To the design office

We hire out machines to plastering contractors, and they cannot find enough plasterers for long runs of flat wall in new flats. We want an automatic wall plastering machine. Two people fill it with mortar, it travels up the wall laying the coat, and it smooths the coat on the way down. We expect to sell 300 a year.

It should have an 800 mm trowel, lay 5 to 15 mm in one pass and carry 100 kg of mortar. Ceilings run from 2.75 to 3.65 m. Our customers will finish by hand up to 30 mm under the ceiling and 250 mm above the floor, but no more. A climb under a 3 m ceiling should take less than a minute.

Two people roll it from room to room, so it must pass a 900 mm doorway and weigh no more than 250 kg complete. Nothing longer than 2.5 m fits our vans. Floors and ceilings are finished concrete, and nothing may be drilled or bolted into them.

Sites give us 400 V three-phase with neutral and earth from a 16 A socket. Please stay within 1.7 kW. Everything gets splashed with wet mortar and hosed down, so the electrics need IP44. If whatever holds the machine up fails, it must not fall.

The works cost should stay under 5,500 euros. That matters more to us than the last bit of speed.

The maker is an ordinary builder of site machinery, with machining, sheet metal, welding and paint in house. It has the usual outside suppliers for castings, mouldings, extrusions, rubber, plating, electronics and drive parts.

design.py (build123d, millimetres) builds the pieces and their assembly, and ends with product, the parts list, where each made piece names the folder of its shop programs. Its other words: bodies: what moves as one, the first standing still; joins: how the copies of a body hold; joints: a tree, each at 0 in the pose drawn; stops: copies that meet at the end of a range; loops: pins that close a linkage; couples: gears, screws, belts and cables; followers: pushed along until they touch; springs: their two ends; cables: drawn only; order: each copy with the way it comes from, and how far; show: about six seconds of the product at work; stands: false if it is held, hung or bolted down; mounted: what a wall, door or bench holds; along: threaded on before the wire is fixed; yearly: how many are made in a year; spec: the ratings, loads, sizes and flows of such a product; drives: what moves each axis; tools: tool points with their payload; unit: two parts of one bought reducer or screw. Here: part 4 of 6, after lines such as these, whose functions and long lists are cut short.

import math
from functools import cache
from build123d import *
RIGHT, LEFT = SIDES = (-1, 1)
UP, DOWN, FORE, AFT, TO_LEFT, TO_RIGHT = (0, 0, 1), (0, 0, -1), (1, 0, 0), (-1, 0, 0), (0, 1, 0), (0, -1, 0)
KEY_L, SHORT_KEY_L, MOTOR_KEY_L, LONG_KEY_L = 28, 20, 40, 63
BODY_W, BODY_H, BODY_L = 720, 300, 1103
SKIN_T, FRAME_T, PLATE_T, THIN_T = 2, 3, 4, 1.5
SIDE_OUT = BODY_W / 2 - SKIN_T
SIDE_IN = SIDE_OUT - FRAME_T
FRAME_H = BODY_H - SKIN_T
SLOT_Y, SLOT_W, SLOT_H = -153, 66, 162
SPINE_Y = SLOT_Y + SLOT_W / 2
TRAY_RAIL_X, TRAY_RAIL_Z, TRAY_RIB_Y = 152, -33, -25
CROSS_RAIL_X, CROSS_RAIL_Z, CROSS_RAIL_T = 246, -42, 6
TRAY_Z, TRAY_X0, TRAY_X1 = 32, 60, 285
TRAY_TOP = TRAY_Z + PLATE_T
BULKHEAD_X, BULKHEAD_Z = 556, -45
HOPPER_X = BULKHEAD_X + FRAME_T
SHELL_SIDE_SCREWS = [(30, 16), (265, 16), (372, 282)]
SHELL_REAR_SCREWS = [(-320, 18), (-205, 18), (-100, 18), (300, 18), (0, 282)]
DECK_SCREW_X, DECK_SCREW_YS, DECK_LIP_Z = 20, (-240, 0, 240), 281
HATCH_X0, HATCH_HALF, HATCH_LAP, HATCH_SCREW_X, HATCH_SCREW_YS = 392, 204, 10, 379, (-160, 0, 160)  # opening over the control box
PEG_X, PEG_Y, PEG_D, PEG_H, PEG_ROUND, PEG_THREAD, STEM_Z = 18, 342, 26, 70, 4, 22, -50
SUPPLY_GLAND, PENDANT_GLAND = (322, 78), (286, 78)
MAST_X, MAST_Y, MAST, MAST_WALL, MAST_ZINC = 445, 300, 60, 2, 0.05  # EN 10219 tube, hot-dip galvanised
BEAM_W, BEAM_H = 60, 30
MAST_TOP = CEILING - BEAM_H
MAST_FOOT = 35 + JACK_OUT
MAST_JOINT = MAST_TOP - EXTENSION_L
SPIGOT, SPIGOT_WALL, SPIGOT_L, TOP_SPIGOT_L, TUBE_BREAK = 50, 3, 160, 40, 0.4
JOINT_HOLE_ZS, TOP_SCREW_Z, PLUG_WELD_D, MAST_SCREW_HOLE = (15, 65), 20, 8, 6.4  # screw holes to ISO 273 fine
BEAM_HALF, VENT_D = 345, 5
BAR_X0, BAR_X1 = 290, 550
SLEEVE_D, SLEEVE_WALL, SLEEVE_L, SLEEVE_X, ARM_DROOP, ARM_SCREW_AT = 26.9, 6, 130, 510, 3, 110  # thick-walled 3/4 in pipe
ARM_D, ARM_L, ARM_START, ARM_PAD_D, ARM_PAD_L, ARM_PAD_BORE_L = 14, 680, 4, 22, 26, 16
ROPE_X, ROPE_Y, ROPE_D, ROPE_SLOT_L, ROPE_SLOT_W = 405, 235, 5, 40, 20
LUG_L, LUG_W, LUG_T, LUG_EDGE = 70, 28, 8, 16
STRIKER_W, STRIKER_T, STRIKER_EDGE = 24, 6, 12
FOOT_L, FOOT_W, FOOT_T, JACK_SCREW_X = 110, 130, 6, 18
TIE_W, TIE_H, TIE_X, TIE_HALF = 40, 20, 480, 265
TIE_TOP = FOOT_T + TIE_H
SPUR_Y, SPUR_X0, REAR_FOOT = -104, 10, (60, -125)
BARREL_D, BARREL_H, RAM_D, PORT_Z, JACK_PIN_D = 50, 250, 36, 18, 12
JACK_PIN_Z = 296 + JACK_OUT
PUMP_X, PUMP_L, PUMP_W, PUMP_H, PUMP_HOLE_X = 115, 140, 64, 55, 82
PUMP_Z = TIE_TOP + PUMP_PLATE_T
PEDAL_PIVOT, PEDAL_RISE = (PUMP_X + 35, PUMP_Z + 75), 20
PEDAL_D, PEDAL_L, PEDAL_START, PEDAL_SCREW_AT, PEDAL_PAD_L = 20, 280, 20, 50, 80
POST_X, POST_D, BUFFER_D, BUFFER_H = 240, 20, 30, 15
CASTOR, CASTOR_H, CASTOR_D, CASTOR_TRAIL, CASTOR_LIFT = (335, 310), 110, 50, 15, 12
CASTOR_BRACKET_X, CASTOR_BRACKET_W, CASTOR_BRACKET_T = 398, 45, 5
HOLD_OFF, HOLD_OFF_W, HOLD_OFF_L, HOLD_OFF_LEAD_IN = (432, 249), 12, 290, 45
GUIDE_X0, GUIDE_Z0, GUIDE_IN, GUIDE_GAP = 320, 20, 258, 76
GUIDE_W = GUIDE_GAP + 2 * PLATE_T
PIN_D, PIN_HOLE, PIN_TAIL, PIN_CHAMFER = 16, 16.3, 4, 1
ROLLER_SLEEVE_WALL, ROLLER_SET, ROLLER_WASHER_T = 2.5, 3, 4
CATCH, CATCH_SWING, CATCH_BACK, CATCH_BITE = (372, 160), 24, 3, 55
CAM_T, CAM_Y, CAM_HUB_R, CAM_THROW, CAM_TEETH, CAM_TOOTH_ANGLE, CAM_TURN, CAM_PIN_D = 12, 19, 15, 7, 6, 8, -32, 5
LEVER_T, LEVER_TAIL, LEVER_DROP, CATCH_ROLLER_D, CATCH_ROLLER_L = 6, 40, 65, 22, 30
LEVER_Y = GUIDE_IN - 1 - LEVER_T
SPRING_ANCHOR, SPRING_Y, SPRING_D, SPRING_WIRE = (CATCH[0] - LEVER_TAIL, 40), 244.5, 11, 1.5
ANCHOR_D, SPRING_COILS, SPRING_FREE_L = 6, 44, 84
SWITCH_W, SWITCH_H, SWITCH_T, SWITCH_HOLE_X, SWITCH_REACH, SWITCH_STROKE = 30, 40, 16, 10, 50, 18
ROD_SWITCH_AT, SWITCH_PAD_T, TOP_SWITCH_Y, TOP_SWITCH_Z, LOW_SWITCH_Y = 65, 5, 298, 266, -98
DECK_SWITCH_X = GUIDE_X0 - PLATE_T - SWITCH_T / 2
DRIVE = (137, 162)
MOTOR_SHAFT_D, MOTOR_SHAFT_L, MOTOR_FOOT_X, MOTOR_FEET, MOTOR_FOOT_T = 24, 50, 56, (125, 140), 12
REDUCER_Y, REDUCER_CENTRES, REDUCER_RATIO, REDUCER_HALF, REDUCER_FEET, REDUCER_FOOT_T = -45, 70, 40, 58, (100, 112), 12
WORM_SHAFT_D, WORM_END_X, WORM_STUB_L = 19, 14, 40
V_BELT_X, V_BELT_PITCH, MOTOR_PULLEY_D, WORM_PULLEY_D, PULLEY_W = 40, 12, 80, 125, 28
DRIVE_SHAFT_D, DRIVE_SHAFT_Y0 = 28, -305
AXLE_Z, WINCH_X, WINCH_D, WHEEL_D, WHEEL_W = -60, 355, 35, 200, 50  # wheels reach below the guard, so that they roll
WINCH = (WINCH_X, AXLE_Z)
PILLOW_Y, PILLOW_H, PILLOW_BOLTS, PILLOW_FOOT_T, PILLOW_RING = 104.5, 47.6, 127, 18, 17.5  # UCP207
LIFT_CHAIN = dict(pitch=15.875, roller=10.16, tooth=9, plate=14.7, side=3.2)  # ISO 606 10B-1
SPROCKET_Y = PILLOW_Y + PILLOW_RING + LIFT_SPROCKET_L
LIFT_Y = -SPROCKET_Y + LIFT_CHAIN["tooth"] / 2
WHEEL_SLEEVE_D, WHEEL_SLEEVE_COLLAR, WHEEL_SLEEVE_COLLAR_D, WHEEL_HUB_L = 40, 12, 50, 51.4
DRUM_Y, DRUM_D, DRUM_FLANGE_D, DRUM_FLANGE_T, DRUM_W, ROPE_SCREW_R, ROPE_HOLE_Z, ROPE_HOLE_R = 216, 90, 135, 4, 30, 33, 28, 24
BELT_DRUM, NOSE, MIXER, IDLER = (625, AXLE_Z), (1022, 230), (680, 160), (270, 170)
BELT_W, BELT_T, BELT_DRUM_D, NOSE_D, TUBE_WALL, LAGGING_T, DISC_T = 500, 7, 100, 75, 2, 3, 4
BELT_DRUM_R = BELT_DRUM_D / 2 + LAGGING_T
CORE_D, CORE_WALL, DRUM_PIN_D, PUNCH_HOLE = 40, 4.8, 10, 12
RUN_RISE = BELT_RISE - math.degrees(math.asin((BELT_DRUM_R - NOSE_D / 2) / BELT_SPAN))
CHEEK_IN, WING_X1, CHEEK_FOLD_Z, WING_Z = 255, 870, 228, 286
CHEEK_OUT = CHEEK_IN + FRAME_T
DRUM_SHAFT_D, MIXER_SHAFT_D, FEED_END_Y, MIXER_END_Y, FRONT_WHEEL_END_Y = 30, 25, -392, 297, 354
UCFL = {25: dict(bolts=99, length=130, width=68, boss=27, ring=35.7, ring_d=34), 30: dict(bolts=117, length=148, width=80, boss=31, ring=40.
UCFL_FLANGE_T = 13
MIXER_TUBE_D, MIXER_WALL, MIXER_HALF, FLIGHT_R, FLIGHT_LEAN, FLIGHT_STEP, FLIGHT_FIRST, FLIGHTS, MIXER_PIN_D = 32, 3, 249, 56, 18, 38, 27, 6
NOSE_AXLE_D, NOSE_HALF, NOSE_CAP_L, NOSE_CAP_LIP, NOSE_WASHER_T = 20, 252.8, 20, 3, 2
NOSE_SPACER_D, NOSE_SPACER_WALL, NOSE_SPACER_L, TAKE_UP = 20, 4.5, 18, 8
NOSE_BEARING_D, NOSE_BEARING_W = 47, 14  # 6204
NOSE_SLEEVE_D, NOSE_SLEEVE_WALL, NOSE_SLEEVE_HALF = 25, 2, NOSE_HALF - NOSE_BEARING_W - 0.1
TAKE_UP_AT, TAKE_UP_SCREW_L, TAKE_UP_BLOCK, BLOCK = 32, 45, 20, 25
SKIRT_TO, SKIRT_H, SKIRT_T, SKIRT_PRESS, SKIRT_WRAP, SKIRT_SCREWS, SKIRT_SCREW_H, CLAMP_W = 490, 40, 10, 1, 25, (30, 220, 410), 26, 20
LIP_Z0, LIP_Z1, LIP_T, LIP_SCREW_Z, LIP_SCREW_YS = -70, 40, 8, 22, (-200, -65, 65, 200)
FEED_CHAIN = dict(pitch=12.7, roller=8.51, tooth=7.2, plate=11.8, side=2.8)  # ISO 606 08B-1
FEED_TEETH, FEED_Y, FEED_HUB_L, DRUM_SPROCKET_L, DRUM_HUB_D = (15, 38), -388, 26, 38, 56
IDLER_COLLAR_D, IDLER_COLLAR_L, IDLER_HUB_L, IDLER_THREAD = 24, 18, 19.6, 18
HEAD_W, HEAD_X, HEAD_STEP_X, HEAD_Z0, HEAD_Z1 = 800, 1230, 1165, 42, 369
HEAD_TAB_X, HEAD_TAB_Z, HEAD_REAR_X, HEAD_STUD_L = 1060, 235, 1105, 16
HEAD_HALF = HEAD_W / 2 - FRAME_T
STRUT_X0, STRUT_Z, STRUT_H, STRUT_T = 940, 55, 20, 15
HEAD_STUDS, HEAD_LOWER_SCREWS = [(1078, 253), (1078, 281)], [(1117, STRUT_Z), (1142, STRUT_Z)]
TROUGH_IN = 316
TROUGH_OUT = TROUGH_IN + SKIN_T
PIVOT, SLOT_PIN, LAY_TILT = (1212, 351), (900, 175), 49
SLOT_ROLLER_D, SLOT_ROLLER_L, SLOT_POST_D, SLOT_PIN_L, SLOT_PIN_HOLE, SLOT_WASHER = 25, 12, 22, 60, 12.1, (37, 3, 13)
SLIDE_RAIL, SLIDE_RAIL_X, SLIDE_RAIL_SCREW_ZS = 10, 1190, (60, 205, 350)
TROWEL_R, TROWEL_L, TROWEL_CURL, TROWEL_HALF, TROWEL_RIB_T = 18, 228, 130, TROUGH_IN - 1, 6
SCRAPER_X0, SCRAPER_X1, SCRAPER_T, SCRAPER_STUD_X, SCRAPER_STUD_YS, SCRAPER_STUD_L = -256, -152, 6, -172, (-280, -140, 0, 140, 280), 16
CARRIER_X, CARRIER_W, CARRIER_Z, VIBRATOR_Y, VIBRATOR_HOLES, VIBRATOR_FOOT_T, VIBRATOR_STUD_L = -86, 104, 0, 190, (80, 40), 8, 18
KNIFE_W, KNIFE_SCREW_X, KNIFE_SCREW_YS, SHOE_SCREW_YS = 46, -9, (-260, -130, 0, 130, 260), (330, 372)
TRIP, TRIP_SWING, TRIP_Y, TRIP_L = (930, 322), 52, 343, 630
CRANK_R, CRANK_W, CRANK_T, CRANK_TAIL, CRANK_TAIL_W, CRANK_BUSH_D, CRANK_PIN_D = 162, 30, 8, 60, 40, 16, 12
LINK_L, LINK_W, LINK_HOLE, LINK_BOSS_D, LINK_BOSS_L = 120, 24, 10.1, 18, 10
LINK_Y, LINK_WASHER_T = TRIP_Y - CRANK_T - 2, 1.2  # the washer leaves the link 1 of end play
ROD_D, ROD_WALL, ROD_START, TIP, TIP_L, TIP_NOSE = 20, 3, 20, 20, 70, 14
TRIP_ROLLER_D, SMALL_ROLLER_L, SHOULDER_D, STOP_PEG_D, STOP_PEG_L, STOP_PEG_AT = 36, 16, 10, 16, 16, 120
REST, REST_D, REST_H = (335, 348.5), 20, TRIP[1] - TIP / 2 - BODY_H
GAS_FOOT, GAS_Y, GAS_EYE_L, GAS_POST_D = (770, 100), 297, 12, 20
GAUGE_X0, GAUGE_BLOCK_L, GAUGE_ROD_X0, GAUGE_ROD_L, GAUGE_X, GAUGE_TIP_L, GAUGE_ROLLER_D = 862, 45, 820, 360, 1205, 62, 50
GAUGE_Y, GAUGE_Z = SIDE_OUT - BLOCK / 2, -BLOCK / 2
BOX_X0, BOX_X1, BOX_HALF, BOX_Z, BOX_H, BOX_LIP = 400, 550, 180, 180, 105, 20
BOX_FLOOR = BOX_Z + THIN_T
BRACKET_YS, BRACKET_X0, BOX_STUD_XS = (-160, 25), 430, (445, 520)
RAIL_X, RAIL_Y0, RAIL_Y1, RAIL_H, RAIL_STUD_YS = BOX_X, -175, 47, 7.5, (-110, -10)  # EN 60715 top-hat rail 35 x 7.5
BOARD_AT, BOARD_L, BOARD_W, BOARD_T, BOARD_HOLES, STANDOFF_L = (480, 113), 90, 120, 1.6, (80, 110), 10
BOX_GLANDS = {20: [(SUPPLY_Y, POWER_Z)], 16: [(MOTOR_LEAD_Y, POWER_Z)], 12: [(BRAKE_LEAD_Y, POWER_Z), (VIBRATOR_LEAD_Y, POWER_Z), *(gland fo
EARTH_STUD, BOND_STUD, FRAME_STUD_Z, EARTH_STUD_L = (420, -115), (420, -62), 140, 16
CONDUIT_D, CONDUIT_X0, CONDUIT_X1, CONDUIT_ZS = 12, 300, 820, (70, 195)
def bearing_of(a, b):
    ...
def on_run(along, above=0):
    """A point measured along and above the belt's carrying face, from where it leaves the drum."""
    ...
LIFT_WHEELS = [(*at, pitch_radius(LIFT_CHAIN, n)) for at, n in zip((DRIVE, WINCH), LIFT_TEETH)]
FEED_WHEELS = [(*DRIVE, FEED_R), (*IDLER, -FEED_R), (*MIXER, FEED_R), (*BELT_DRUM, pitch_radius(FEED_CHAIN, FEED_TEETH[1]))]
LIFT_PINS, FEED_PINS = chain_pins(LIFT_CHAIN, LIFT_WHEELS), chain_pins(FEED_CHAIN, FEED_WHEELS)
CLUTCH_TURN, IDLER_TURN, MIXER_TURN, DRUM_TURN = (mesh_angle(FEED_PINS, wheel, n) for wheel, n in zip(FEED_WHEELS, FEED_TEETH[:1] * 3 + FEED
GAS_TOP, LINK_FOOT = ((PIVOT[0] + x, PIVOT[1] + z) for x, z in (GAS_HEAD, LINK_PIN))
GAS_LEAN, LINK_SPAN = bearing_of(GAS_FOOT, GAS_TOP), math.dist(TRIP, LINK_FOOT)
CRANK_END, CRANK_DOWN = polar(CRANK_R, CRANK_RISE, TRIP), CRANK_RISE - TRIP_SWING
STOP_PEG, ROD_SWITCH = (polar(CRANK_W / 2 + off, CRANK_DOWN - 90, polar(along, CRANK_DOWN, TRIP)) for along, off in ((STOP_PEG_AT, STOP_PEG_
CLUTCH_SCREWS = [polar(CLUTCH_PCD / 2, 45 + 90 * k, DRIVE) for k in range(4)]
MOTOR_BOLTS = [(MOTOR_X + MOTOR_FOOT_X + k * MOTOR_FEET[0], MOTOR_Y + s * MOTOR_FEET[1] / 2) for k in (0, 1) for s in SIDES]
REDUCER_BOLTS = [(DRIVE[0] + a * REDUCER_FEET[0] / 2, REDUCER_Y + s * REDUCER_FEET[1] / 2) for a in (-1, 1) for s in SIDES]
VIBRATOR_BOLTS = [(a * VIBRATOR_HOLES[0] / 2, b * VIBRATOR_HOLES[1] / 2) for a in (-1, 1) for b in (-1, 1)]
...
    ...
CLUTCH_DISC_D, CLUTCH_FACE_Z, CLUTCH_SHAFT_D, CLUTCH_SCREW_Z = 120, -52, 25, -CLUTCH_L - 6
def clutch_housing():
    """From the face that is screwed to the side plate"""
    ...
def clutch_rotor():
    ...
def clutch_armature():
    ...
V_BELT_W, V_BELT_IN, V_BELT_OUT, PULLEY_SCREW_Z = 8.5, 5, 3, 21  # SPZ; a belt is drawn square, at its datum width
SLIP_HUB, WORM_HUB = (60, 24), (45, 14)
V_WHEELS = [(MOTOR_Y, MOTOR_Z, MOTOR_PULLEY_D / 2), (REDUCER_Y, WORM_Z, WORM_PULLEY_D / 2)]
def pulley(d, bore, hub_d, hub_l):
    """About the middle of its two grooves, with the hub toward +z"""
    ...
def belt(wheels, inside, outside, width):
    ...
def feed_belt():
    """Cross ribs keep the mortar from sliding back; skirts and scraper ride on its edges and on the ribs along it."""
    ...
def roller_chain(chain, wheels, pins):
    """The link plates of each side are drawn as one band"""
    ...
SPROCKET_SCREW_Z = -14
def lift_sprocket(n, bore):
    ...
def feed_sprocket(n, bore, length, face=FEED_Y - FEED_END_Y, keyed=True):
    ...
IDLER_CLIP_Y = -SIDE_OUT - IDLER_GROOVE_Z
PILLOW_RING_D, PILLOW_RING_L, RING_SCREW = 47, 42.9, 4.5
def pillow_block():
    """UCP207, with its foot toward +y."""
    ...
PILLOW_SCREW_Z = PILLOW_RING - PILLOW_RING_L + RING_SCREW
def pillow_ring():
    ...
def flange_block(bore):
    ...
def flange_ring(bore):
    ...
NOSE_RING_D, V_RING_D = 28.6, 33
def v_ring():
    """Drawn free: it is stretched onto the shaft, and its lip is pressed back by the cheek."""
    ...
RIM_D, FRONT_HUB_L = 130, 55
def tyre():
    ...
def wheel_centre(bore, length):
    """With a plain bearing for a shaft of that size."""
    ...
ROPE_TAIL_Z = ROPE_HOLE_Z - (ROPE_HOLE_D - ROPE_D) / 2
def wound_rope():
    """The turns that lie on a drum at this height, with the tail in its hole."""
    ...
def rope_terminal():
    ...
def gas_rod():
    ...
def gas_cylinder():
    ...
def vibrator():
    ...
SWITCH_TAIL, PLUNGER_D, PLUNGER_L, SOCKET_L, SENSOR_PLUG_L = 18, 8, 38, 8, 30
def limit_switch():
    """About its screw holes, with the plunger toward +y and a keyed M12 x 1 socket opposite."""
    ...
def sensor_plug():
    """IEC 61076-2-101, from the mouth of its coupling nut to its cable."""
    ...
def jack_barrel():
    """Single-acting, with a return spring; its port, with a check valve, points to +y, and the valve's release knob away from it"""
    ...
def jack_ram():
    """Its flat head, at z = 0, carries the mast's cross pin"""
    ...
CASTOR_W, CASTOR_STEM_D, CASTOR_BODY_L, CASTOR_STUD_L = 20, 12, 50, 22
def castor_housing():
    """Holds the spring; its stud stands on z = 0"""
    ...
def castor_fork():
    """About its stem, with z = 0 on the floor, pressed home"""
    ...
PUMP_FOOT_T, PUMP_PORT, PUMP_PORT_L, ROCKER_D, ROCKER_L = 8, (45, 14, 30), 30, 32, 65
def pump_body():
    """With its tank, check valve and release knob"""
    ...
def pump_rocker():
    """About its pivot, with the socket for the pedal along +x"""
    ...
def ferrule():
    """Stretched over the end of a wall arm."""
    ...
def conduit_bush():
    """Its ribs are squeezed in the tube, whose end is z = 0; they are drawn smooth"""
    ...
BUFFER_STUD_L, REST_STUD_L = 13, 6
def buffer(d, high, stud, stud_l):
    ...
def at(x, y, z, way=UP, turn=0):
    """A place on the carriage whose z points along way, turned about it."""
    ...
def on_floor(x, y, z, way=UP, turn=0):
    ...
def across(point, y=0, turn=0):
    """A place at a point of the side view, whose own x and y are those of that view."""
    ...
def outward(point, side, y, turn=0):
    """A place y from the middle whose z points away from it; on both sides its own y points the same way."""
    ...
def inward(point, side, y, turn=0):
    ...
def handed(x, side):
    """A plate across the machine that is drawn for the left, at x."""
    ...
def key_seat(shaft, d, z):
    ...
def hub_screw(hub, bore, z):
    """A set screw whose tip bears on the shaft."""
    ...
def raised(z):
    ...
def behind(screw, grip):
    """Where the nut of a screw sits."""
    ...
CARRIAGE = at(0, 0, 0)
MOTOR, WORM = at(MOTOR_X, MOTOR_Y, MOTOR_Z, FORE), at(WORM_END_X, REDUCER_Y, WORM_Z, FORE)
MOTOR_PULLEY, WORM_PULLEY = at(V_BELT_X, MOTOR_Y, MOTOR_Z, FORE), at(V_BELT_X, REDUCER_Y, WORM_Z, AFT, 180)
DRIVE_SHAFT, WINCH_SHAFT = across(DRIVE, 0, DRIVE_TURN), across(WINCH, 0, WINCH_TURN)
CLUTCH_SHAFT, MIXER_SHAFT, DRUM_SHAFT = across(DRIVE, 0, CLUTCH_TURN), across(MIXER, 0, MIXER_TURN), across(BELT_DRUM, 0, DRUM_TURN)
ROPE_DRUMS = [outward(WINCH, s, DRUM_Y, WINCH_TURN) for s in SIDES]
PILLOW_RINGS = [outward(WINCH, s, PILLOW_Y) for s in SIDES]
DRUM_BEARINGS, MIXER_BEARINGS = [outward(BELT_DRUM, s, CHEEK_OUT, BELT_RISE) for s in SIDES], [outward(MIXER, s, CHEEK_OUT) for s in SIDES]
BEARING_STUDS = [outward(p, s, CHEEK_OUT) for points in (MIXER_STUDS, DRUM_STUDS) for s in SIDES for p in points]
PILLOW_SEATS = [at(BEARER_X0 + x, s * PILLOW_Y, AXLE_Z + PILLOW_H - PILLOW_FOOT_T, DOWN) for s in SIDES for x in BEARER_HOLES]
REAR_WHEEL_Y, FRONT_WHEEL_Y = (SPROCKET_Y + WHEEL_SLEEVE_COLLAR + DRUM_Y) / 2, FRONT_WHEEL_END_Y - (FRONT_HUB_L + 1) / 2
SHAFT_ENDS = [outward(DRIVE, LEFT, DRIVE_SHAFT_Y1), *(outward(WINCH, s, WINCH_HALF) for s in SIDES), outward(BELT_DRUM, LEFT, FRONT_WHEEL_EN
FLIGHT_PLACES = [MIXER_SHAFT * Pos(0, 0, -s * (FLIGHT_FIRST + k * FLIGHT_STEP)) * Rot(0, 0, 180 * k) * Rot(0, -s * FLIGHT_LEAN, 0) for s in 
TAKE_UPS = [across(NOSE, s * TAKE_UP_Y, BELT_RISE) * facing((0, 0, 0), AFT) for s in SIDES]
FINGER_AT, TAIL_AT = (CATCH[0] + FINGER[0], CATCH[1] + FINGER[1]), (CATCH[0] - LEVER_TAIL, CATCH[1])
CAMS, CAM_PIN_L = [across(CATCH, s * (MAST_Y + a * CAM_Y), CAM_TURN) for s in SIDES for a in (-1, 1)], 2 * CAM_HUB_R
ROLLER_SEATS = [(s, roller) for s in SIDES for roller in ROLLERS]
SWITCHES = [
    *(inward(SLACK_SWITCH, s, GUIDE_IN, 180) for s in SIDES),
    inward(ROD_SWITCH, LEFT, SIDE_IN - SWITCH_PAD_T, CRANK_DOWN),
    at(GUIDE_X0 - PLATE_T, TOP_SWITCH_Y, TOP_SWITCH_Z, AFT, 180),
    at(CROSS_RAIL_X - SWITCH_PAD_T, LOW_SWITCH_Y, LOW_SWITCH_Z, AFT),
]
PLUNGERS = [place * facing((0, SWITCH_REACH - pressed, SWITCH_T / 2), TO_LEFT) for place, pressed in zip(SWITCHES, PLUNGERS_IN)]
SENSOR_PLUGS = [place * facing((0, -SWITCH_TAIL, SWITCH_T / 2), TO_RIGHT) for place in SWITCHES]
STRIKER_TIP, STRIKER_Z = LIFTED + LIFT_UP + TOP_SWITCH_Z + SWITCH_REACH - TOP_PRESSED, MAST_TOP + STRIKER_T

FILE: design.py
WIPERS = [at(MAST_X, s * MAST_Y, BODY_H, UP, 90 - 90 * s) for s in SIDES]
TROWEL = at(PIVOT[0], 0, PIVOT[1])
VIBRATORS = [TROWEL * facing((CARRIER_X, s * VIBRATOR_Y, CARRIER_Z), DOWN) for s in SIDES]
VIBRATOR_STUDS = [place * Pos(x, y) for place in VIBRATORS for x, y in VIBRATOR_BOLTS]
SCRAPER_STUDS = [TROWEL * facing((SCRAPER_STUD_X, y, TROWEL_R - SKIN_T), DOWN) for y in SCRAPER_STUD_YS]
KNIFE_SCREWS, SHOE_SCREWS = ([TROWEL * facing((KNIFE_SCREW_X, y, SMOOTHER_Z - SKIN_T), DOWN) for y in ys] for ys in (KNIFE_SCREW_YS, SHOE_YS))
SLOT_PIN_Y, LINK_LEAN = SIDE_OUT + SLOT_WASHER[1] - SLOT_PIN_L - SHOULDER_PLUS, bearing_of(CRANK_END, LINK_FOOT)
ROD_END, GAUGE_END = (TRIP[0] - TRIP_L, TRIP[1]), (GAUGE_X, GAUGE_Z)

LINK_SEAT_Y = LINK_Y - CRANK_T / 2 - LINK_BOSS_L
CRANK_SHOULDER_L, LINK_PIN_L, GAUGE_NUT_XS = 40, 10, (GAUGE_X0 - NUT_H[16], GAUGE_X0 + GAUGE_BLOCK_L, GAUGE_X + TIP_NOSE - GAUGE_TIP_L - NUT_H[16])
MASTS = [on_floor(MAST_X, s * MAST_Y, 0, UP, 90 + 90 * s) for s in SIDES]
CASTORS = [on_floor(CASTOR[0], s * CASTOR[1], 0) for s in SIDES]
SPIGOT_SHIFT = (MAST - 2 * MAST_WALL - SPIGOT) / 2
MAST_SCREWS = [mast * facing((0, MAST / 2, z), TO_LEFT) for z in (*(MAST_JOINT - off for off in JOINT_HOLE_ZS), MAST_TOP - TOP_SCREW_Z) for mast in MASTS]
BAR_Y, BEAM_Z = BEAM_HALF + BEAM_W / 2, MAST_TOP + BEAM_H / 2
SLEEVES = [Location((SLEEVE_X, s * (BEAM_HALF + BEAM_W + SLEEVE_D / 2), BEAM_Z), (0, ARM_DROOP, 0)) * facing((0, 0, 0), FORE) * Rot(0, 0, 90 - 90 * s) for s in SIDES]
ARM_SHIFT, ARM_SCREW_L = (SLEEVE_D - 2 * SLEEVE_WALL - ARM_D) / 2, 12
LUG_Z, TERMINAL_TOP = MAST_TOP - LUG_T, MAST_TOP + 20
PEDAL = on_floor(PEDAL_PIVOT[0], SLOT_Y, PEDAL_PIVOT[1], TO_LEFT, 180 + PEDAL_RISE)
BOX_TOP, RAIL_TOP, BOARD_Z = BOX_Z + BOX_H, BOX_FLOOR + RAIL_H, BOX_Z + STANDOFF_L
PANEL_GLANDS = {20: [at(0, *SUPPLY_GLAND, AFT)], 16: [], 12: [at(0, *PENDANT_GLAND, AFT)]}
SEALED_GLANDS = {d: [at(BOX_X0 - GLAND_SEAL_GAP, y, z, AFT) for y, z in holes] for d, holes in BOX_GLANDS.items()}
GLANDS = {d: PANEL_GLANDS[d] + SEALED_GLANDS[d] for d in BOX_GLANDS}
GLAND_NUTS = {d: [behind(place, grip) for places, grip in ((PANEL_GLANDS[d], SKIN_T), (SEALED_GLANDS[d], GLAND_SEAL_GAP + THIN_T)) for place in places] for d in BOX_GLANDS}
GLAND_SEALS = {d: [place * raised(-(GLAND_SEAL_GAP + GLAND_SEAL_T) / 2) for place in places] for d, places in SEALED_GLANDS.items()}
STEM_L = BODY_H + PEG_THREAD - STEM_Z
SHELL_SCREWS = [*(outward(p, s, BODY_W / 2) for s in SIDES for p in SHELL_SIDE_SCREWS), *(at(0, y, z, AFT) for y, z in SHELL_REAR_SCREWS)]
DECK_SCREWS, HATCH_SCREWS = [at(DECK_SCREW_X, y, BODY_H) for y in DECK_SCREW_YS], [at(HATCH_SCREW_X, y, BODY_H + SKIN_T) for y in HATCH_SCREW_YS]
LIP_SCREWS = [at(HOPPER_X + LIP_T + FRAME_T, y, LIP_SCREW_Z, FORE) for y in LIP_SCREW_YS]
SKIRT_SEATS = [inward(on_run(along, SKIRT_SCREW_H), s, CHEEK_IN - SKIRT_T - FRAME_T) for s in SIDES for along in SKIRT_SCREWS]
RESTS = [at(REST[0], s * REST[1], BODY_H) for s in SIDES]
# Earth points on bare metal: inside the box, under it and on the bulkhead; a cable lug goes between each pair of nuts
EARTHS = [at(*EARTH_STUD, BOX_FLOOR), at(*BOND_STUD, BOX_Z, DOWN), at(BULKHEAD_X, BOND_STUD[1], FRAME_STUD_Z, AFT)]

if __name__ == "__main__":
    assembly = Compound(children=[
        *[on_floor(x, y, 0) * make_foot_plate() for x, y in ((MAST_X, -MAST_Y), (MAST_X, MAST_Y), REAR_FOOT)],  # Foot plate
        on_floor(TIE_X, TIE_HALF, TIE_TOP - TIE_H / 2, TO_RIGHT) * make_base_tie(),  # Base tie-1
        on_floor(SPUR_X0, SPUR_Y, TIE_TOP - TIE_H / 2, FORE, 180) * make_base_spur(),  # Base spur-1
        on_floor(PUMP_X, SLOT_Y, TIE_TOP) * make_pump_plate(),  # Pump plate-1
        on_floor(POST_X, SPUR_Y, TIE_TOP) * make_buffer_post(),  # Buffer post-1
        on_floor(POST_X, SPUR_Y, TIE_TOP + POST_L) * buffer(BUFFER_D, BUFFER_H, 8, BUFFER_STUD_L),  # Buffer-1
        *[on_floor(HOLD_OFF[0], s * HOLD_OFF[1], FOOT_T) * make_hold_off_post() for s in SIDES],  # Hold-off post
        *[place * raised(CASTOR_H) * make_castor_bracket() for place in CASTORS],  # Castor bracket
        *[place * raised(CASTOR_H) * castor_housing() for place in CASTORS],  # Castor housing
        *[place * castor_fork() for place in CASTORS],  # Castor fork
        *[place * facing((-CASTOR_TRAIL, -CASTOR_W / 2, CASTOR_D / 2), TO_LEFT) * round_bar(CASTOR_D, CASTOR_W, 8.1) for place in CASTORS],  # Castor wheel
        *[place * raised(CASTOR_H + CASTOR_BRACKET_T) * lock_nut(12) for place in CASTORS],  # Castor nut
        *[mast * raised(FOOT_T) * jack_barrel() for mast in MASTS],  # Jack barrel
        *[mast * raised(JACK_PIN_Z - JACK_PIN_D / 2) * jack_ram() for mast in MASTS],  # Jack ram
        *[mast * facing((a * JACK_SCREW_X, 0, 0), DOWN) * countersunk_screw(6, 16) for mast in MASTS for a in (-1, 1)],  # Jack screw
        *[mast * facing((0, MAST / 2, JACK_PIN_Z), TO_LEFT) * rod(JACK_PIN_D, MAST) for mast in MASTS],  # Jack pin
        on_floor(PUMP_X, SLOT_Y, PUMP_Z) * pump_body(),  # Foot pump-1
        PEDAL * pump_rocker(),  # Pump rocker-1
        *[on_floor(PUMP_X + a * PUMP_HOLE_X, SLOT_Y, PUMP_Z + PUMP_FOOT_T) * button_screw(8, 16) for a in (-1, 1)],  # Pump screw
        PEDAL * facing((PEDAL_START, 0, 0), FORE) * make_pedal_bar(),  # Pedal bar-1
        PEDAL * facing((PEDAL_START + PEDAL_L - PEDAL_PAD_L / 2, PEDAL_D / 2, 0), TO_LEFT) * make_pedal_pad(),  # Pedal pad-1
        PEDAL * facing((PEDAL_SCREW_AT, PEDAL_D / 2 + SET_SCREW_L, 0), TO_LEFT) * set_screw(6, SET_SCREW_L),  # Pedal set screw-1
        *[mast * raised(MAST_FOOT) * make_mast() for mast in MASTS],  # Mast
        *[mast * raised(MAST_FOOT - PLATE_T) * make_mast_collar() for mast in MASTS],  # Mast collar
        *[mast * raised(MAST_JOINT) * make_mast_extension() for mast in MASTS],  # Mast extension
        *[mast * Pos(0, SPIGOT_SHIFT, MAST_JOINT - SPIGOT_L / 2) * make_joint_spigot() for mast in MASTS],  # Joint spigot
        *[mast * Pos(0, SPIGOT_SHIFT, MAST_TOP - TOP_SPIGOT_L) * make_top_spigot() for mast in MASTS],  # Top spigot
        *[screw * button_screw(6, 10) for screw in MAST_SCREWS],  # Mast screw
        *[behind(screw, MAST_WALL + SPIGOT_WALL) * clinch_nut(6) for screw in MAST_SCREWS],  # Spigot nut
        on_floor(MAST_X, -BEAM_HALF, BEAM_Z, TO_LEFT) * make_top_beam(),  # Top beam-1
        *[on_floor(BAR_X0, s * BAR_Y, BEAM_Z, FORE) * make_ceiling_bar() for s in SIDES],  # Ceiling bar
        *[on_floor(x, s * BAR_Y, BEAM_Z, way) * make_bar_cap() for x, way in ((BAR_X0, AFT), (BAR_X1, FORE)) for s in SIDES],  # Bar cap
        *[sleeve * make_arm_sleeve() for sleeve in SLEEVES],  # Arm sleeve
        *[sleeve * Pos(-ARM_SHIFT, 0, ARM_START) * make_wall_arm() for sleeve in SLEEVES],  # Wall arm
        *[sleeve * Pos(-ARM_SHIFT, 0, ARM_START + ARM_L - ARM_PAD_BORE_L) * ferrule() for sleeve in SLEEVES],  # Arm pad
        *[sleeve * facing((ARM_D / 2 - ARM_SHIFT + ARM_SCREW_L, 0, ARM_SCREW_AT), FORE) * hex_bolt(6, ARM_SCREW_L) for sleeve in SLEEVES],  # Arm clamp screw
        *[on_floor(ROPE_X, s * ROPE_Y, LUG_Z) * make_rope_lug() for s in SIDES],  # Rope lug
        *[on_floor(ROPE_X, s * ROPE_Y, TERMINAL_TOP) * rope_terminal() for s in SIDES],  # Rope terminal
        *[on_floor(ROPE_X, s * ROPE_Y, z, way) * nut(8) for z, way in ((LUG_Z, DOWN), (MAST_TOP, UP)) for s in SIDES],  # Rope nut
        on_floor(DECK_SWITCH_X, TOP_SWITCH_Y, STRIKER_Z) * make_striker_plate(),  # Striker plate-1
        on_floor(DECK_SWITCH_X, TOP_SWITCH_Y, STRIKER_TIP + BOLT_HEAD_H[8], DOWN) * hex_bolt(8, 50),  # Striker screw-1
        *[on_floor(DECK_SWITCH_X, TOP_SWITCH_Y, z, way) * nut(8) for z, way in ((STRIKER_Z, DOWN), (STRIKER_Z + STRIKER_T, UP))],  # Striker nut
        across((0, 0), -SIDE_IN - FRAME_T / 2) * make_right_side_plate(),  # Right side plate-1
        across((0, 0), SIDE_IN + FRAME_T / 2) * make_left_side_plate(),  # Left side plate-1
        at(SKIN_T, TOP_ANGLE[0], FRAME_H, TO_LEFT) * make_top_angle(),  # Top angle-1
        at(SKIN_T, LEFT_SILL[1], 0, TO_RIGHT) * make_left_sill(),  # Left sill-1
        at(SKIN_T, RIGHT_SILL[1], 0, TO_RIGHT) * make_right_sill(),  # Right sill-1
        across((0, 0), SPINE_Y + FRAME_T / 2) * make_spine(),  # Spine-1
        across((0, 0), TRAY_RIB_Y + FRAME_T / 2) * make_tray_rib(),  # Tray rib-1
        at(TRAY_RAIL_X, 0, 0, FORE) * make_tray_rail(),  # Tray rail-1
        at(CROSS_RAIL_X, 0, 0, FORE) * make_cross_rail(),  # Cross rail-1
        at(0, 0, TRAY_Z) * make_drive_tray(),  # Drive tray-1
        CARRIAGE * make_belt_guard(),  # Belt guard-1
        *[at(BEARER_X0, s * PILLOW_Y, AXLE_Z + PILLOW_H) * make_bearer() for s in SIDES],  # Bearer
        at(BULKHEAD_X, 0, 0, FORE) * make_bulkhead(),  # Bulkhead-1
        *[across((0, 0), s * (MAST_Y + a * (GUIDE_GAP + PLATE_T) / 2)) * make_guide_plate() for s in SIDES for a in (-1, 1)],  # Guide plate
        *[handed(GUIDE_X0 - PLATE_T / 2, s) * make_guide_end() for s in SIDES],  # Guide end
        CARRIAGE * make_right_hopper_cheek(),  # Right hopper cheek-1
        CARRIAGE * make_left_hopper_cheek(),  # Left hopper cheek-1
        *[handed(WING_X1 + FRAME_T / 2, s) * make_hopper_corner() for s in SIDES],  # Hopper corner
        *[across(NOSE, s * (CHEEK_IN + TROUGH_IN) / 2) * make_nose_shelf() for s in SIDES],  # Nose shelf
        CARRIAGE * make_right_trough_wall(),  # Right trough wall-1
        CARRIAGE * make_left_trough_wall(),  # Left trough wall-1
        *[inward(GAS_FOOT, s, SIDE_IN) * make_gas_spring_post() for s in SIDES],  # Gas spring post
        *[inward(SLOT_PIN, s, SIDE_IN) * make_slot_post() for s in SIDES],  # Slot post
        *[place * raised(-SWITCH_PAD_T) * make_switch_pad() for place in (SWITCHES[2], SWITCHES[4])],  # Switch pad
        across(on_run(0, -BELT_T), 0, RUN_RISE) * make_slider_bed(),  # Slider bed-1
        *[across((STRUT_X0, STRUT_Z), s * (SIDE_OUT - STRUT_T / 2)) * make_strut() for s in SIDES],  # Strut
        *[at(GAUGE_X0, s * GAUGE_Y, GAUGE_Z, FORE) * make_gauge_block() for s in SIDES],  # Gauge block
        at(GAUGE_X0 + GAUGE_BLOCK_L / 2, -SIDE_IN, BLOCK / 2, TO_LEFT) * make_front_tie(),  # Front tie-1
        *[place * raised(TAKE_UP_AT) * make_take_up_block() for place in TAKE_UPS],  # Take-up block
        *[inward(STOP_PEG, s, SIDE_IN) * make_stop_peg() for s in SIDES],  # Stop peg
        *[at(BRACKET_X0, y + BRACKET_HOLES[0][0], BOX_Z, FORE, 180) * make_box_bracket() for y in BRACKET_YS],  # Box bracket
        *[at(CONDUIT_X0, SIDE_IN - CONDUIT_D / 2, z, FORE) * make_conduit() for z in CONDUIT_ZS],  # Conduit
        *[at(x, SIDE_IN - CONDUIT_D / 2, z, way) * conduit_bush() for z in CONDUIT_ZS for x, way in ((CONDUIT_X0, AFT), (CONDUIT_X1, FORE))],  # Conduit bush
        *[stud * raised(STUD_L) * rod(12, STUD_L) for stud in BEARING_STUDS],  # Bearing stud
        *[across(roller, s * MAST_Y) * make_guide_roller() for s, roller in ROLLER_SEATS],  # Guide roller
        *[outward(roller, s, GUIDE_IN + PLATE_T) * make_roller_sleeve() for s, roller in ROLLER_SEATS],  # Roller sleeve
        *[inward(roller, s, GUIDE_IN) * round_bar(25, ROLLER_WASHER_T, 10.5) for s, roller in ROLLER_SEATS],  # Roller washer
        *[inward(roller, s, GUIDE_IN - ROLLER_WASHER_T) * hex_bolt(10, 100) for s, roller in ROLLER_SEATS],  # Roller bolt
        *[outward(roller, s, GUIDE_IN + GUIDE_W) * nut(10) for s, roller in ROLLER_SEATS],  # Roller nut
        *[outward(CATCH, s, LEVER_Y, CAM_TURN) * make_catch_shaft() for s in SIDES],  # Catch shaft
        *[across(CATCH, s * (LEVER_Y + LEVER_T / 2)) * make_catch_lever() for s in SIDES],  # Catch lever
        *[cam * make_catch_cam() for cam in CAMS],  # Catch cam
        *[cam * facing((0, CAM_PIN_L / 2, 0), TO_LEFT) * rod(CAM_PIN_D, CAM_PIN_L) for cam in CAMS],  # Cam pin
        *[outward(CATCH, s, LEVER_Y + CATCH_GROOVE_Z, 90) * e_clip() for s in SIDES],  # Catch clip
        *[inward(FINGER_AT, s, LEVER_Y - END_PLAY / 2) * make_catch_roller() for s in SIDES],  # Catch roller
        *[inward(FINGER_AT, s, LEVER_Y) * shoulder_screw(SHOULDER_D, CATCH_ROLLER_L) for s in SIDES],  # Catch roller screw
        *[outward(FINGER_AT, s, LEVER_Y + LEVER_T) * nut(8) for s in SIDES],  # Catch roller nut
        *[outward(TAIL_AT, s, SPRING_Y - ANCHOR_NECK_Z) * anchor_pin(LEVER_ANCHOR_L) for s in SIDES],  # Lever anchor pin
        *[outward(SPRING_ANCHOR, s, SPRING_Y - ANCHOR_NECK_Z) * anchor_pin(FRAME_ANCHOR_L) for s in SIDES],  # Frame anchor pin
        *[at(SPRING_ANCHOR[0], s * SPRING_Y, SPRING_ANCHOR[1] + ANCHOR_D / 2) * make_catch_spring() for s in SIDES],  # Catch spring
        *[place * limit_switch() for place in SWITCHES],  # Limit switch
        *[place * rod(PLUNGER_D, PLUNGER_L) for place in PLUNGERS],  # Switch plunger
        *[place * Pos(a * SWITCH_HOLE_X, 0, SWITCH_T) * button_screw(4, 20) for place in SWITCHES for a in (-1, 1)],  # Switch screw
        *[place * sensor_plug() for place in SENSOR_PLUGS],  # Sensor plug
        MOTOR * motor_stator(),  # Motor stator-1
        MOTOR * motor_rotor(),  # Motor rotor-1
        *[at(x, y, TRAY_Z, DOWN) * washer(8) for x, y in MOTOR_BOLTS],  # Motor washer
        *[at(x, y, TRAY_Z - WASHER_T[8], DOWN) * hex_bolt(8, 30) for x, y in MOTOR_BOLTS],  # Motor bolt
        *[at(x, y, TRAY_TOP + MOTOR_FOOT_T) * lock_nut(8) for x, y in MOTOR_BOLTS],  # Motor nut
        MOTOR_PULLEY * pulley(MOTOR_PULLEY_D, MOTOR_SHAFT_D, *SLIP_HUB),  # Motor pulley-1
        key_seat(MOTOR, MOTOR_SHAFT_D, MOTOR_KEY_Z) * parallel_key(8, 7, MOTOR_KEY_L),  # Motor key-1
        WORM_PULLEY * pulley(WORM_PULLEY_D, WORM_SHAFT_D, *WORM_HUB),  # Worm pulley-1
        key_seat(WORM, WORM_SHAFT_D, WORM_KEY_Z) * parallel_key(6, 6, KEY_L),  # Worm key-1
        *[hub_screw(hub, d, PULLEY_SCREW_Z) * set_screw(6, SET_SCREW_L) for hub, d in ((MOTOR_PULLEY, MOTOR_SHAFT_D), (WORM_PULLEY, WORM_SHAFT_D))],  # Pulley set screw
        *[at(V_BELT_X + a * V_BELT_PITCH / 2, 0, 0, FORE) * belt(V_WHEELS, -V_BELT_IN, V_BELT_OUT, V_BELT_W) for a in (-1, 1)],  # V-belt
        across(DRIVE, REDUCER_Y) * reducer_case(),  # Reducer case-1
        WORM * reducer_worm(),  # Reducer worm-1
        DRIVE_SHAFT * raised(-REDUCER_Y) * reducer_wheel(),  # Reducer wheel-1
        *[at(x, y, TRAY_Z, DOWN) * hex_bolt(10, 30) for x, y in REDUCER_BOLTS],  # Reducer bolt
        *[at(x, y, TRAY_TOP + REDUCER_FOOT_T) * lock_nut(10) for x, y in REDUCER_BOLTS],  # Reducer nut
        DRIVE_SHAFT * make_drive_shaft(),  # Drive shaft-1
        *[key_seat(DRIVE_SHAFT, DRIVE_SHAFT_D, -y) * parallel_key(8, 7, length) for y, length in DRIVE_KEYS[:2]],  # Drive key
        key_seat(DRIVE_SHAFT, DRIVE_SHAFT_D, -REDUCER_Y) * parallel_key(8, 7, LONG_KEY_L),  # Reducer key-1
        DRIVE_SHAFT * raised(-LIFT_Y) * lift_sprocket(0, DRIVE_SHAFT_D),  # Drive sprocket-1
        *[hub_screw(DRIVE_SHAFT, DRIVE_SHAFT_D, z) * set_screw(6, SET_SCREW_L) for z in (SPROCKET_SCREW_Z - LIFT_Y, CLUTCH_SCREW_Z + SIDE_IN)],  # Drive set screw
        across(DRIVE, -SIDE_IN) * clutch_housing(),  # Clutch housing-1
        DRIVE_SHAFT * raised(SIDE_IN) * clutch_rotor(),  # Clutch rotor-1
        CLUTCH_SHAFT * raised(SIDE_IN) * clutch_armature(),  # Clutch armature-1
        *[outward(p, RIGHT, SIDE_OUT) * washer(8) for p in CLUTCH_SCREWS],  # Clutch washer
        *[outward(p, RIGHT, SIDE_OUT + WASHER_T[8]) * button_screw(8, 20) for p in CLUTCH_SCREWS],  # Clutch screw
        across((0, 0), LIFT_Y) * roller_chain(LIFT_CHAIN, LIFT_WHEELS, LIFT_PINS),  # Lift chain-1
        WINCH_SHAFT * make_winch_shaft(),  # Winch shaft-1
        *[key_seat(WINCH_SHAFT, WINCH_D, -y) * parallel_key(10, 8, length) for y, length in WINCH_KEYS],  # Winch key
        *[across(WINCH, s * PILLOW_Y) * pillow_block() for s in SIDES],  # Pillow block

        *[place * pillow_ring() for place in PILLOW_RINGS],  # Pillow ring
        *[hub_screw(hub, WINCH_D, z) * set_screw(6, SET_SCREW_L) for hub, z in (*((place, PILLOW_SCREW_Z) for place in PILLOW_RINGS), (WINCH_SHAFT, SPROCKET_SCREW_Z - LIFT_Y))],  # Winch set screw
        *[seat * washer(12) for seat in PILLOW_SEATS],  # Pillow washer
        *[seat * raised(WASHER_T[12]) * hex_bolt(12, 35) for seat in PILLOW_SEATS],  # Pillow bolt
        WINCH_SHAFT * raised(-LIFT_Y) * lift_sprocket(1, WINCH_D),  # Winch sprocket-1
        outward(WINCH, LEFT, PILLOW_Y + PILLOW_RING) * make_winch_spacer(),  # Winch spacer-1
        *[outward(WINCH, s, SPROCKET_Y) * make_wheel_sleeve() for s in SIDES],  # Wheel sleeve
        *[across(WINCH, s * REAR_WHEEL_Y) * wheel_centre(WHEEL_SLEEVE_D, WHEEL_HUB_L) for s in SIDES],  # Rear wheel
        *[across(WINCH, s * REAR_WHEEL_Y) * tyre() for s in SIDES],  # Rear tyre
        *[drum * make_rope_drum() for drum in ROPE_DRUMS],  # Rope drum
        *[drum * wound_rope() for drum in ROPE_DRUMS],  # Wound rope
        *[drum * Pos(0, -ROPE_SCREW_R, ROPE_TAIL_Z + ROPE_D / 2 + 8) * set_screw(8, 8) for drum in ROPE_DRUMS],  # Rope set screw
        *[end * make_end_washer() for end in SHAFT_ENDS],  # End washer
        *[end * raised(PLATE_T) * hex_bolt(10, 20) for end in SHAFT_ENDS],  # End screw
        DRUM_SHAFT * make_drum_shaft(),  # Drum shaft-1
        DRUM_SHAFT * make_drum_core(),  # Drum core-1
        DRUM_SHAFT * facing((0, CORE_D / 2, 0), TO_LEFT) * rod(DRUM_PIN_D, CORE_D),  # Drum pin-1
        DRUM_SHAFT * make_drum_tube(),  # Drum tube-1
        *[inward(BELT_DRUM, s, BELT_W / 2 - DISC_T) * make_drum_disc() for s in SIDES],  # Drum disc
        DRUM_SHAFT * pinned_tube(2 * BELT_DRUM_R, LAGGING_T - 0.05, BELT_W, PUNCH_HOLE),  # Drum lagging-1
        *[place * flange_block(DRUM_SHAFT_D) for place in DRUM_BEARINGS],  # Drum bearing
        *[place * flange_ring(DRUM_SHAFT_D) for place in DRUM_BEARINGS],  # Drum bearing ring
        key_seat(DRUM_SHAFT, DRUM_SHAFT_D, -DRUM_KEYS[0][0]) * parallel_key(8, 7, KEY_L),  # Drum key-1
        DRUM_SHAFT * raised(-FEED_Y) * feed_sprocket(1, DRUM_SHAFT_D, DRUM_SPROCKET_L),  # Drum sprocket-1
        *[hub_screw(hub, DRUM_SHAFT_D, z) * set_screw(6, SET_SCREW_L) for hub, z in (*((place, UCFL[DRUM_SHAFT_D]["ring"] - RING_SCREW) for place in DRUM_BEARINGS), (DRUM_SHAFT, SPROCKET_SCREW_Z - FEED_Y))],  # Drum set screw
        *[across(BELT_DRUM, s * FRONT_WHEEL_Y) * wheel_centre(DRUM_SHAFT_D, FRONT_HUB_L) for s in SIDES],  # Front wheel
        *[across(BELT_DRUM, s * FRONT_WHEEL_Y) * tyre() for s in SIDES],  # Front tyre
        MIXER_SHAFT * make_mixer_shaft(),  # Mixer shaft-1
        MIXER_SHAFT * make_mixer_tube(),  # Mixer tube-1
        *[place * make_mixer_flight() for place in FLIGHT_PLACES],  # Mixer flight
        MIXER_SHAFT * facing((0, MIXER_TUBE_D / 2, 0), TO_LEFT) * rod(MIXER_PIN_D, MIXER_TUBE_D),  # Mixer pin-1
        *[outward(MIXER, s, MIXER_HALF) * v_ring() for s in SIDES],  # V-ring seal
        *[place * flange_block(MIXER_SHAFT_D) for place in MIXER_BEARINGS],  # Mixer bearing
        *[place * flange_ring(MIXER_SHAFT_D) for place in MIXER_BEARINGS],  # Mixer bearing ring
        *[hub_screw(hub, MIXER_SHAFT_D, z) * set_screw(6, SET_SCREW_L) for hub, z in (*((place, UCFL[MIXER_SHAFT_D]["ring"] - RING_SCREW) for place in MIXER_BEARINGS), (MIXER_SHAFT, SPROCKET_SCREW_Z - FEED_Y))],  # Mixer set screw
        *[stud * raised(UCFL_FLANGE_T) * washer(12) for stud in BEARING_STUDS],  # Bearing washer
        *[stud * raised(UCFL_FLANGE_T + WASHER_T[12]) * lock_nut(12) for stud in BEARING_STUDS],  # Bearing nut
        *[key_seat(shaft, MIXER_SHAFT_D, -FEED_KEY_Y) * parallel_key(8, 7, SHORT_KEY_L) for shaft in (CLUTCH_SHAFT, MIXER_SHAFT)],  # Feed key
        *[shaft * raised(-FEED_Y) * feed_sprocket(0, MIXER_SHAFT_D, FEED_HUB_L) for shaft in (CLUTCH_SHAFT, MIXER_SHAFT)],  # Feed sprocket
        hub_screw(CLUTCH_SHAFT, CLUTCH_SHAFT_D, SPROCKET_SCREW_Z - FEED_Y) * set_screw(6, SET_SCREW_L),  # Clutch set screw-1
        outward(IDLER, RIGHT, SIDE_OUT) * make_idler_stud(),  # Idler stud-1
        inward(IDLER, RIGHT, SIDE_IN) * washer(10),  # Idler washer-1
        inward(IDLER, RIGHT, SIDE_IN - WASHER_T[10]) * hex_bolt(10, 20),  # Idler screw-1
        across(IDLER, FEED_Y, IDLER_TURN) * feed_sprocket(0, PIN_D + 0.1, IDLER_HUB_L, FEED_Y - IDLER_CLIP_Y - END_PLAY / 2, False),  # Idler sprocket-1
        across(IDLER, IDLER_CLIP_Y, 90) * e_clip(),  # Idler clip-1
        across((0, 0), FEED_Y) * roller_chain(FEED_CHAIN, FEED_WHEELS, FEED_PINS),  # Feed chain-1
        across(NOSE, NOSE_TUBE_L / 2) * make_nose_tube(),  # Nose tube-1
        *[outward(NOSE, s, NOSE_HALF) * make_nose_cap() for s in SIDES],  # Nose cap
        *[inward(NOSE, s, NOSE_HALF) * round_bar(NOSE_BEARING_D, NOSE_BEARING_W, NOSE_RING_D + 0.2) for s in SIDES],  # Nose bearing outer ring
        *[inward(NOSE, s, NOSE_HALF) * round_bar(NOSE_RING_D, NOSE_BEARING_W, NOSE_AXLE_D) for s in SIDES],  # Nose bearing inner ring
        across(NOSE) * make_nose_axle(),  # Nose axle-1
        across(NOSE, NOSE_SLEEVE_HALF) * make_nose_sleeve(),  # Nose sleeve-1
        *[outward(NOSE, s, CHEEK_OUT) * make_nose_spacer() for s in SIDES],  # Nose spacer
        *[outward(NOSE, s, (NOSE_HALF + CHEEK_IN - NOSE_WASHER_T) / 2) * round_bar(28, NOSE_WASHER_T, NOSE_AXLE_D) for s in SIDES],  # Nose washer
        *[outward(NOSE, s, CHEEK_OUT + NOSE_SPACER_L) * hex_bolt(10, 40) for s in SIDES],  # Nose screw
        *[place * raised(NOSE_SPACER_D / 2 + TAKE_UP_SCREW_L) * hex_bolt(8, TAKE_UP_SCREW_L) for place in TAKE_UPS],  # Take-up screw
        *[place * raised(TAKE_UP_AT + TAKE_UP_BLOCK / 2) * nut(8) for place in TAKE_UPS],  # Take-up nut
        across((0, 0)) * feed_belt(),  # Feed belt-1
        *[across(on_run(0), s * (CHEEK_IN - SKIRT_T / 2), RUN_RISE) * make_side_skirt() for s in SIDES],  # Side skirt
        *[inward(on_run(SKIRT_SCREWS[1], SKIRT_SCREW_H), s, CHEEK_IN - SKIRT_T, RUN_RISE) * make_skirt_clamp() for s in SIDES],  # Skirt clamp
        *[screw * button_screw(6, 20) for screw in SKIRT_SEATS],  # Skirt screw
        *[behind(screw, SKIRT_T + 2 * FRAME_T) * clinch_nut(6) for screw in SKIRT_SEATS],  # Skirt nut
        at(HOPPER_X, 0, 0, FORE) * make_rear_lip(),  # Rear lip-1
        at(HOPPER_X + LIP_T, 0, LIP_SCREW_Z, FORE) * make_lip_clamp(),  # Lip clamp-1
        *[screw * button_screw(6, 20) for screw in LIP_SCREWS],  # Lip screw
        *[behind(screw, LIP_T + 2 * FRAME_T) * clinch_nut(6) for screw in LIP_SCREWS],  # Lip nut
        CARRIAGE * make_right_head_cheek(),  # Right head cheek-1
        CARRIAGE * make_left_head_cheek(),  # Left head cheek-1
        *[outward(p, s, SIDE_OUT) * round_bar(8, HEAD_STUD_L) for s in SIDES for p in HEAD_STUDS],  # Head stud
        *[outward(p, s, SIDE_OUT + FRAME_T) * lock_nut(8) for s in SIDES for p in HEAD_STUDS],  # Head nut
        *[outward(p, s, SIDE_OUT + FRAME_T) * button_screw(8, 16) for s in SIDES for p in HEAD_LOWER_SCREWS],  # Lower head screw
        *[at(SLIDE_RAIL_X, s * (HEAD_HALF - SLIDE_RAIL / 2), HEAD_Z0) * make_slide_rail() for s in SIDES],  # Slide rail
        *[outward((SLIDE_RAIL_X, z), s, HEAD_W / 2) * button_screw(5, 12) for s in SIDES for z in SLIDE_RAIL_SCREW_ZS],  # Slide rail screw
        TROWEL * make_right_trowel_shoe(),  # Right trowel shoe-1
        TROWEL * make_left_trowel_shoe(),  # Left trowel shoe-1
        TROWEL * make_smoothing_plate(),  # Smoothing plate-1
        TROWEL * Pos(TROWEL_R, 0, SMOOTHER_Z - SKIN_T) * make_smoothing_knife(),  # Smoothing knife-1
        *[screw * button_screw(5, 12) for screw in KNIFE_SCREWS],  # Knife screw
        *[behind(screw, 2 * SKIN_T) * lock_nut(5) for screw in KNIFE_SCREWS],  # Knife nut
        *[screw * button_screw(5, 16) for screw in SHOE_SCREWS],  # Shoe screw
        TROWEL * make_trowel_plate(),  # Trowel plate-1
        *[across(PIVOT, s * (TROWEL_HALF - TROWEL_RIB_T / 2)) * make_trowel_rib() for s in SIDES],  # Trowel rib
        TROWEL * Pos(CARRIER_X, 0) * make_vibrator_carrier(),  # Vibrator carrier-1
        *[outward(PIVOT, s, TROWEL_HALF - TROWEL_RIB_T) * make_pivot_pin() for s in SIDES],  # Pivot pin
        *[outward(GAS_TOP, s, GAS_Y) * make_gas_spring_boss() for s in SIDES],  # Gas spring boss
        TROWEL * raised(TROWEL_R - SKIN_T - SCRAPER_T) * make_scraper(),  # Scraper-1
        TROWEL * Pos(SCRAPER_STUD_X, 0, TROWEL_R - 2 * SKIN_T - SCRAPER_T) * Rot(0, 0, 90) * make_scraper_clamp(),  # Scraper clamp-1
        *[stud * round_bar(5, SCRAPER_STUD_L) for stud in SCRAPER_STUDS],  # Scraper stud
        *[stud * raised(SCRAPER_T + SKIN_T) * lock_nut(5) for stud in SCRAPER_STUDS],  # Scraper nut
        *[place * vibrator() for place in VIBRATORS],  # Vibrator
        *[stud * round_bar(6, VIBRATOR_STUD_L) for stud in VIBRATOR_STUDS],  # Vibrator stud
        *[stud * raised(VIBRATOR_FOOT_T) * lock_nut(6) for stud in VIBRATOR_STUDS],  # Vibrator nut
        *[outward(SLOT_PIN, s, SLOT_PIN_Y) * shoulder_screw(CRANK_PIN_D, SLOT_PIN_L) for s in SIDES],  # Slot pin
        *[outward(SLOT_PIN, s, SIDE_OUT) * round_bar(*SLOT_WASHER) for s in SIDES],  # Slot pin washer
        *[inward(SLOT_PIN, s, TROUGH_IN - END_PLAY) * make_slot_roller() for s in SIDES],  # Slot roller
        *[outward(SLOT_PIN, s, SLOT_PIN_Y) * washer(12) for s in SIDES],  # Slot roller washer
        *[inward(SLOT_PIN, s, SLOT_PIN_Y) * lock_nut(10) for s in SIDES],  # Slot pin nut
        *[across(TRIP, s * TRIP_Y) * make_trip_crank() for s in SIDES],  # Trip crank
        *[outward(TRIP, s, TRIP_Y + CRANK_T / 2) * make_crank_bush() for s in SIDES],  # Crank bush
        *[outward(TRIP, s, TROUGH_OUT + END_PLAY / 2) * make_crank_spacer() for s in SIDES],  # Crank spacer
        *[inward(TRIP, s, SIDE_IN) * shoulder_screw(CRANK_PIN_D, CRANK_SHOULDER_L) for s in SIDES],  # Crank pin
        *[outward(TRIP, s, SIDE_OUT) * lock_nut(10) for s in SIDES],  # Crank nut
        *[across(CRANK_END, s * LINK_Y, LINK_LEAN) * make_trowel_link() for s in SIDES],  # Trowel link
        *[outward(LINK_FOOT, s, LINK_SEAT_Y) * make_link_boss() for s in SIDES],  # Link boss
        *[inward(CRANK_END, s, TRIP_Y - CRANK_T / 2) * round_bar(16, LINK_WASHER_T, SHOULDER_D) for s in SIDES],  # Link washer
        *[inward(CRANK_END, s, TRIP_Y - CRANK_T / 2) * shoulder_screw(SHOULDER_D, LINK_PIN_L) for s in SIDES],  # Upper link pin
        *[inward(LINK_FOOT, s, LINK_SEAT_Y) * shoulder_screw(SHOULDER_D, LINK_PIN_L) for s in SIDES],  # Lower link pin
        *[at(TRIP[0] - ROD_START, s * TRIP_Y, TRIP[1], AFT) * make_trip_rod() for s in SIDES],  # Trip rod
        *[across(ROD_END, s * TRIP_Y) * make_rod_tip() for s in SIDES],  # Rod tip
        *[outward(ROD_END, s, TRIP_Y + (TIP + END_PLAY) / 2) * make_trip_roller() for s in SIDES],  # Trip roller
        *[outward(p, s, y) * shoulder_screw(SHOULDER_D, SMALL_ROLLER_L) for p, y in ((ROD_END, TRIP_Y + TIP / 2), (GAUGE_END, SIDE_OUT)) for s in SIDES],  # Roller screw
        *[across(GAS_FOOT, s * (GAS_Y - GAS_EYE_L / 2), GAS_LEAN) * gas_rod() for s in SIDES],  # Gas spring rod
        *[across(GAS_TOP, s * (GAS_Y - GAS_EYE_L / 2), GAS_LEAN) * gas_cylinder() for s in SIDES],  # Gas spring cylinder
        *[inward(GAS_TOP, s, GAS_Y) * shoulder_screw(SHOULDER_D, GAS_EYE_L) for s in SIDES],  # Gas spring pin
        *[inward(GAS_FOOT, s, GAS_Y - GAS_EYE_L, -90) * e_clip(SHOULDER_D) for s in SIDES],  # Gas spring clip
        *[at(GAUGE_ROD_X0, s * GAUGE_Y, GAUGE_Z, AFT) * rod(16, GAUGE_ROD_L) for s in SIDES],  # Gauge rod
        *[at(x, s * GAUGE_Y, GAUGE_Z, FORE) * nut(16) for x in GAUGE_NUT_XS for s in SIDES],  # Gauge nut
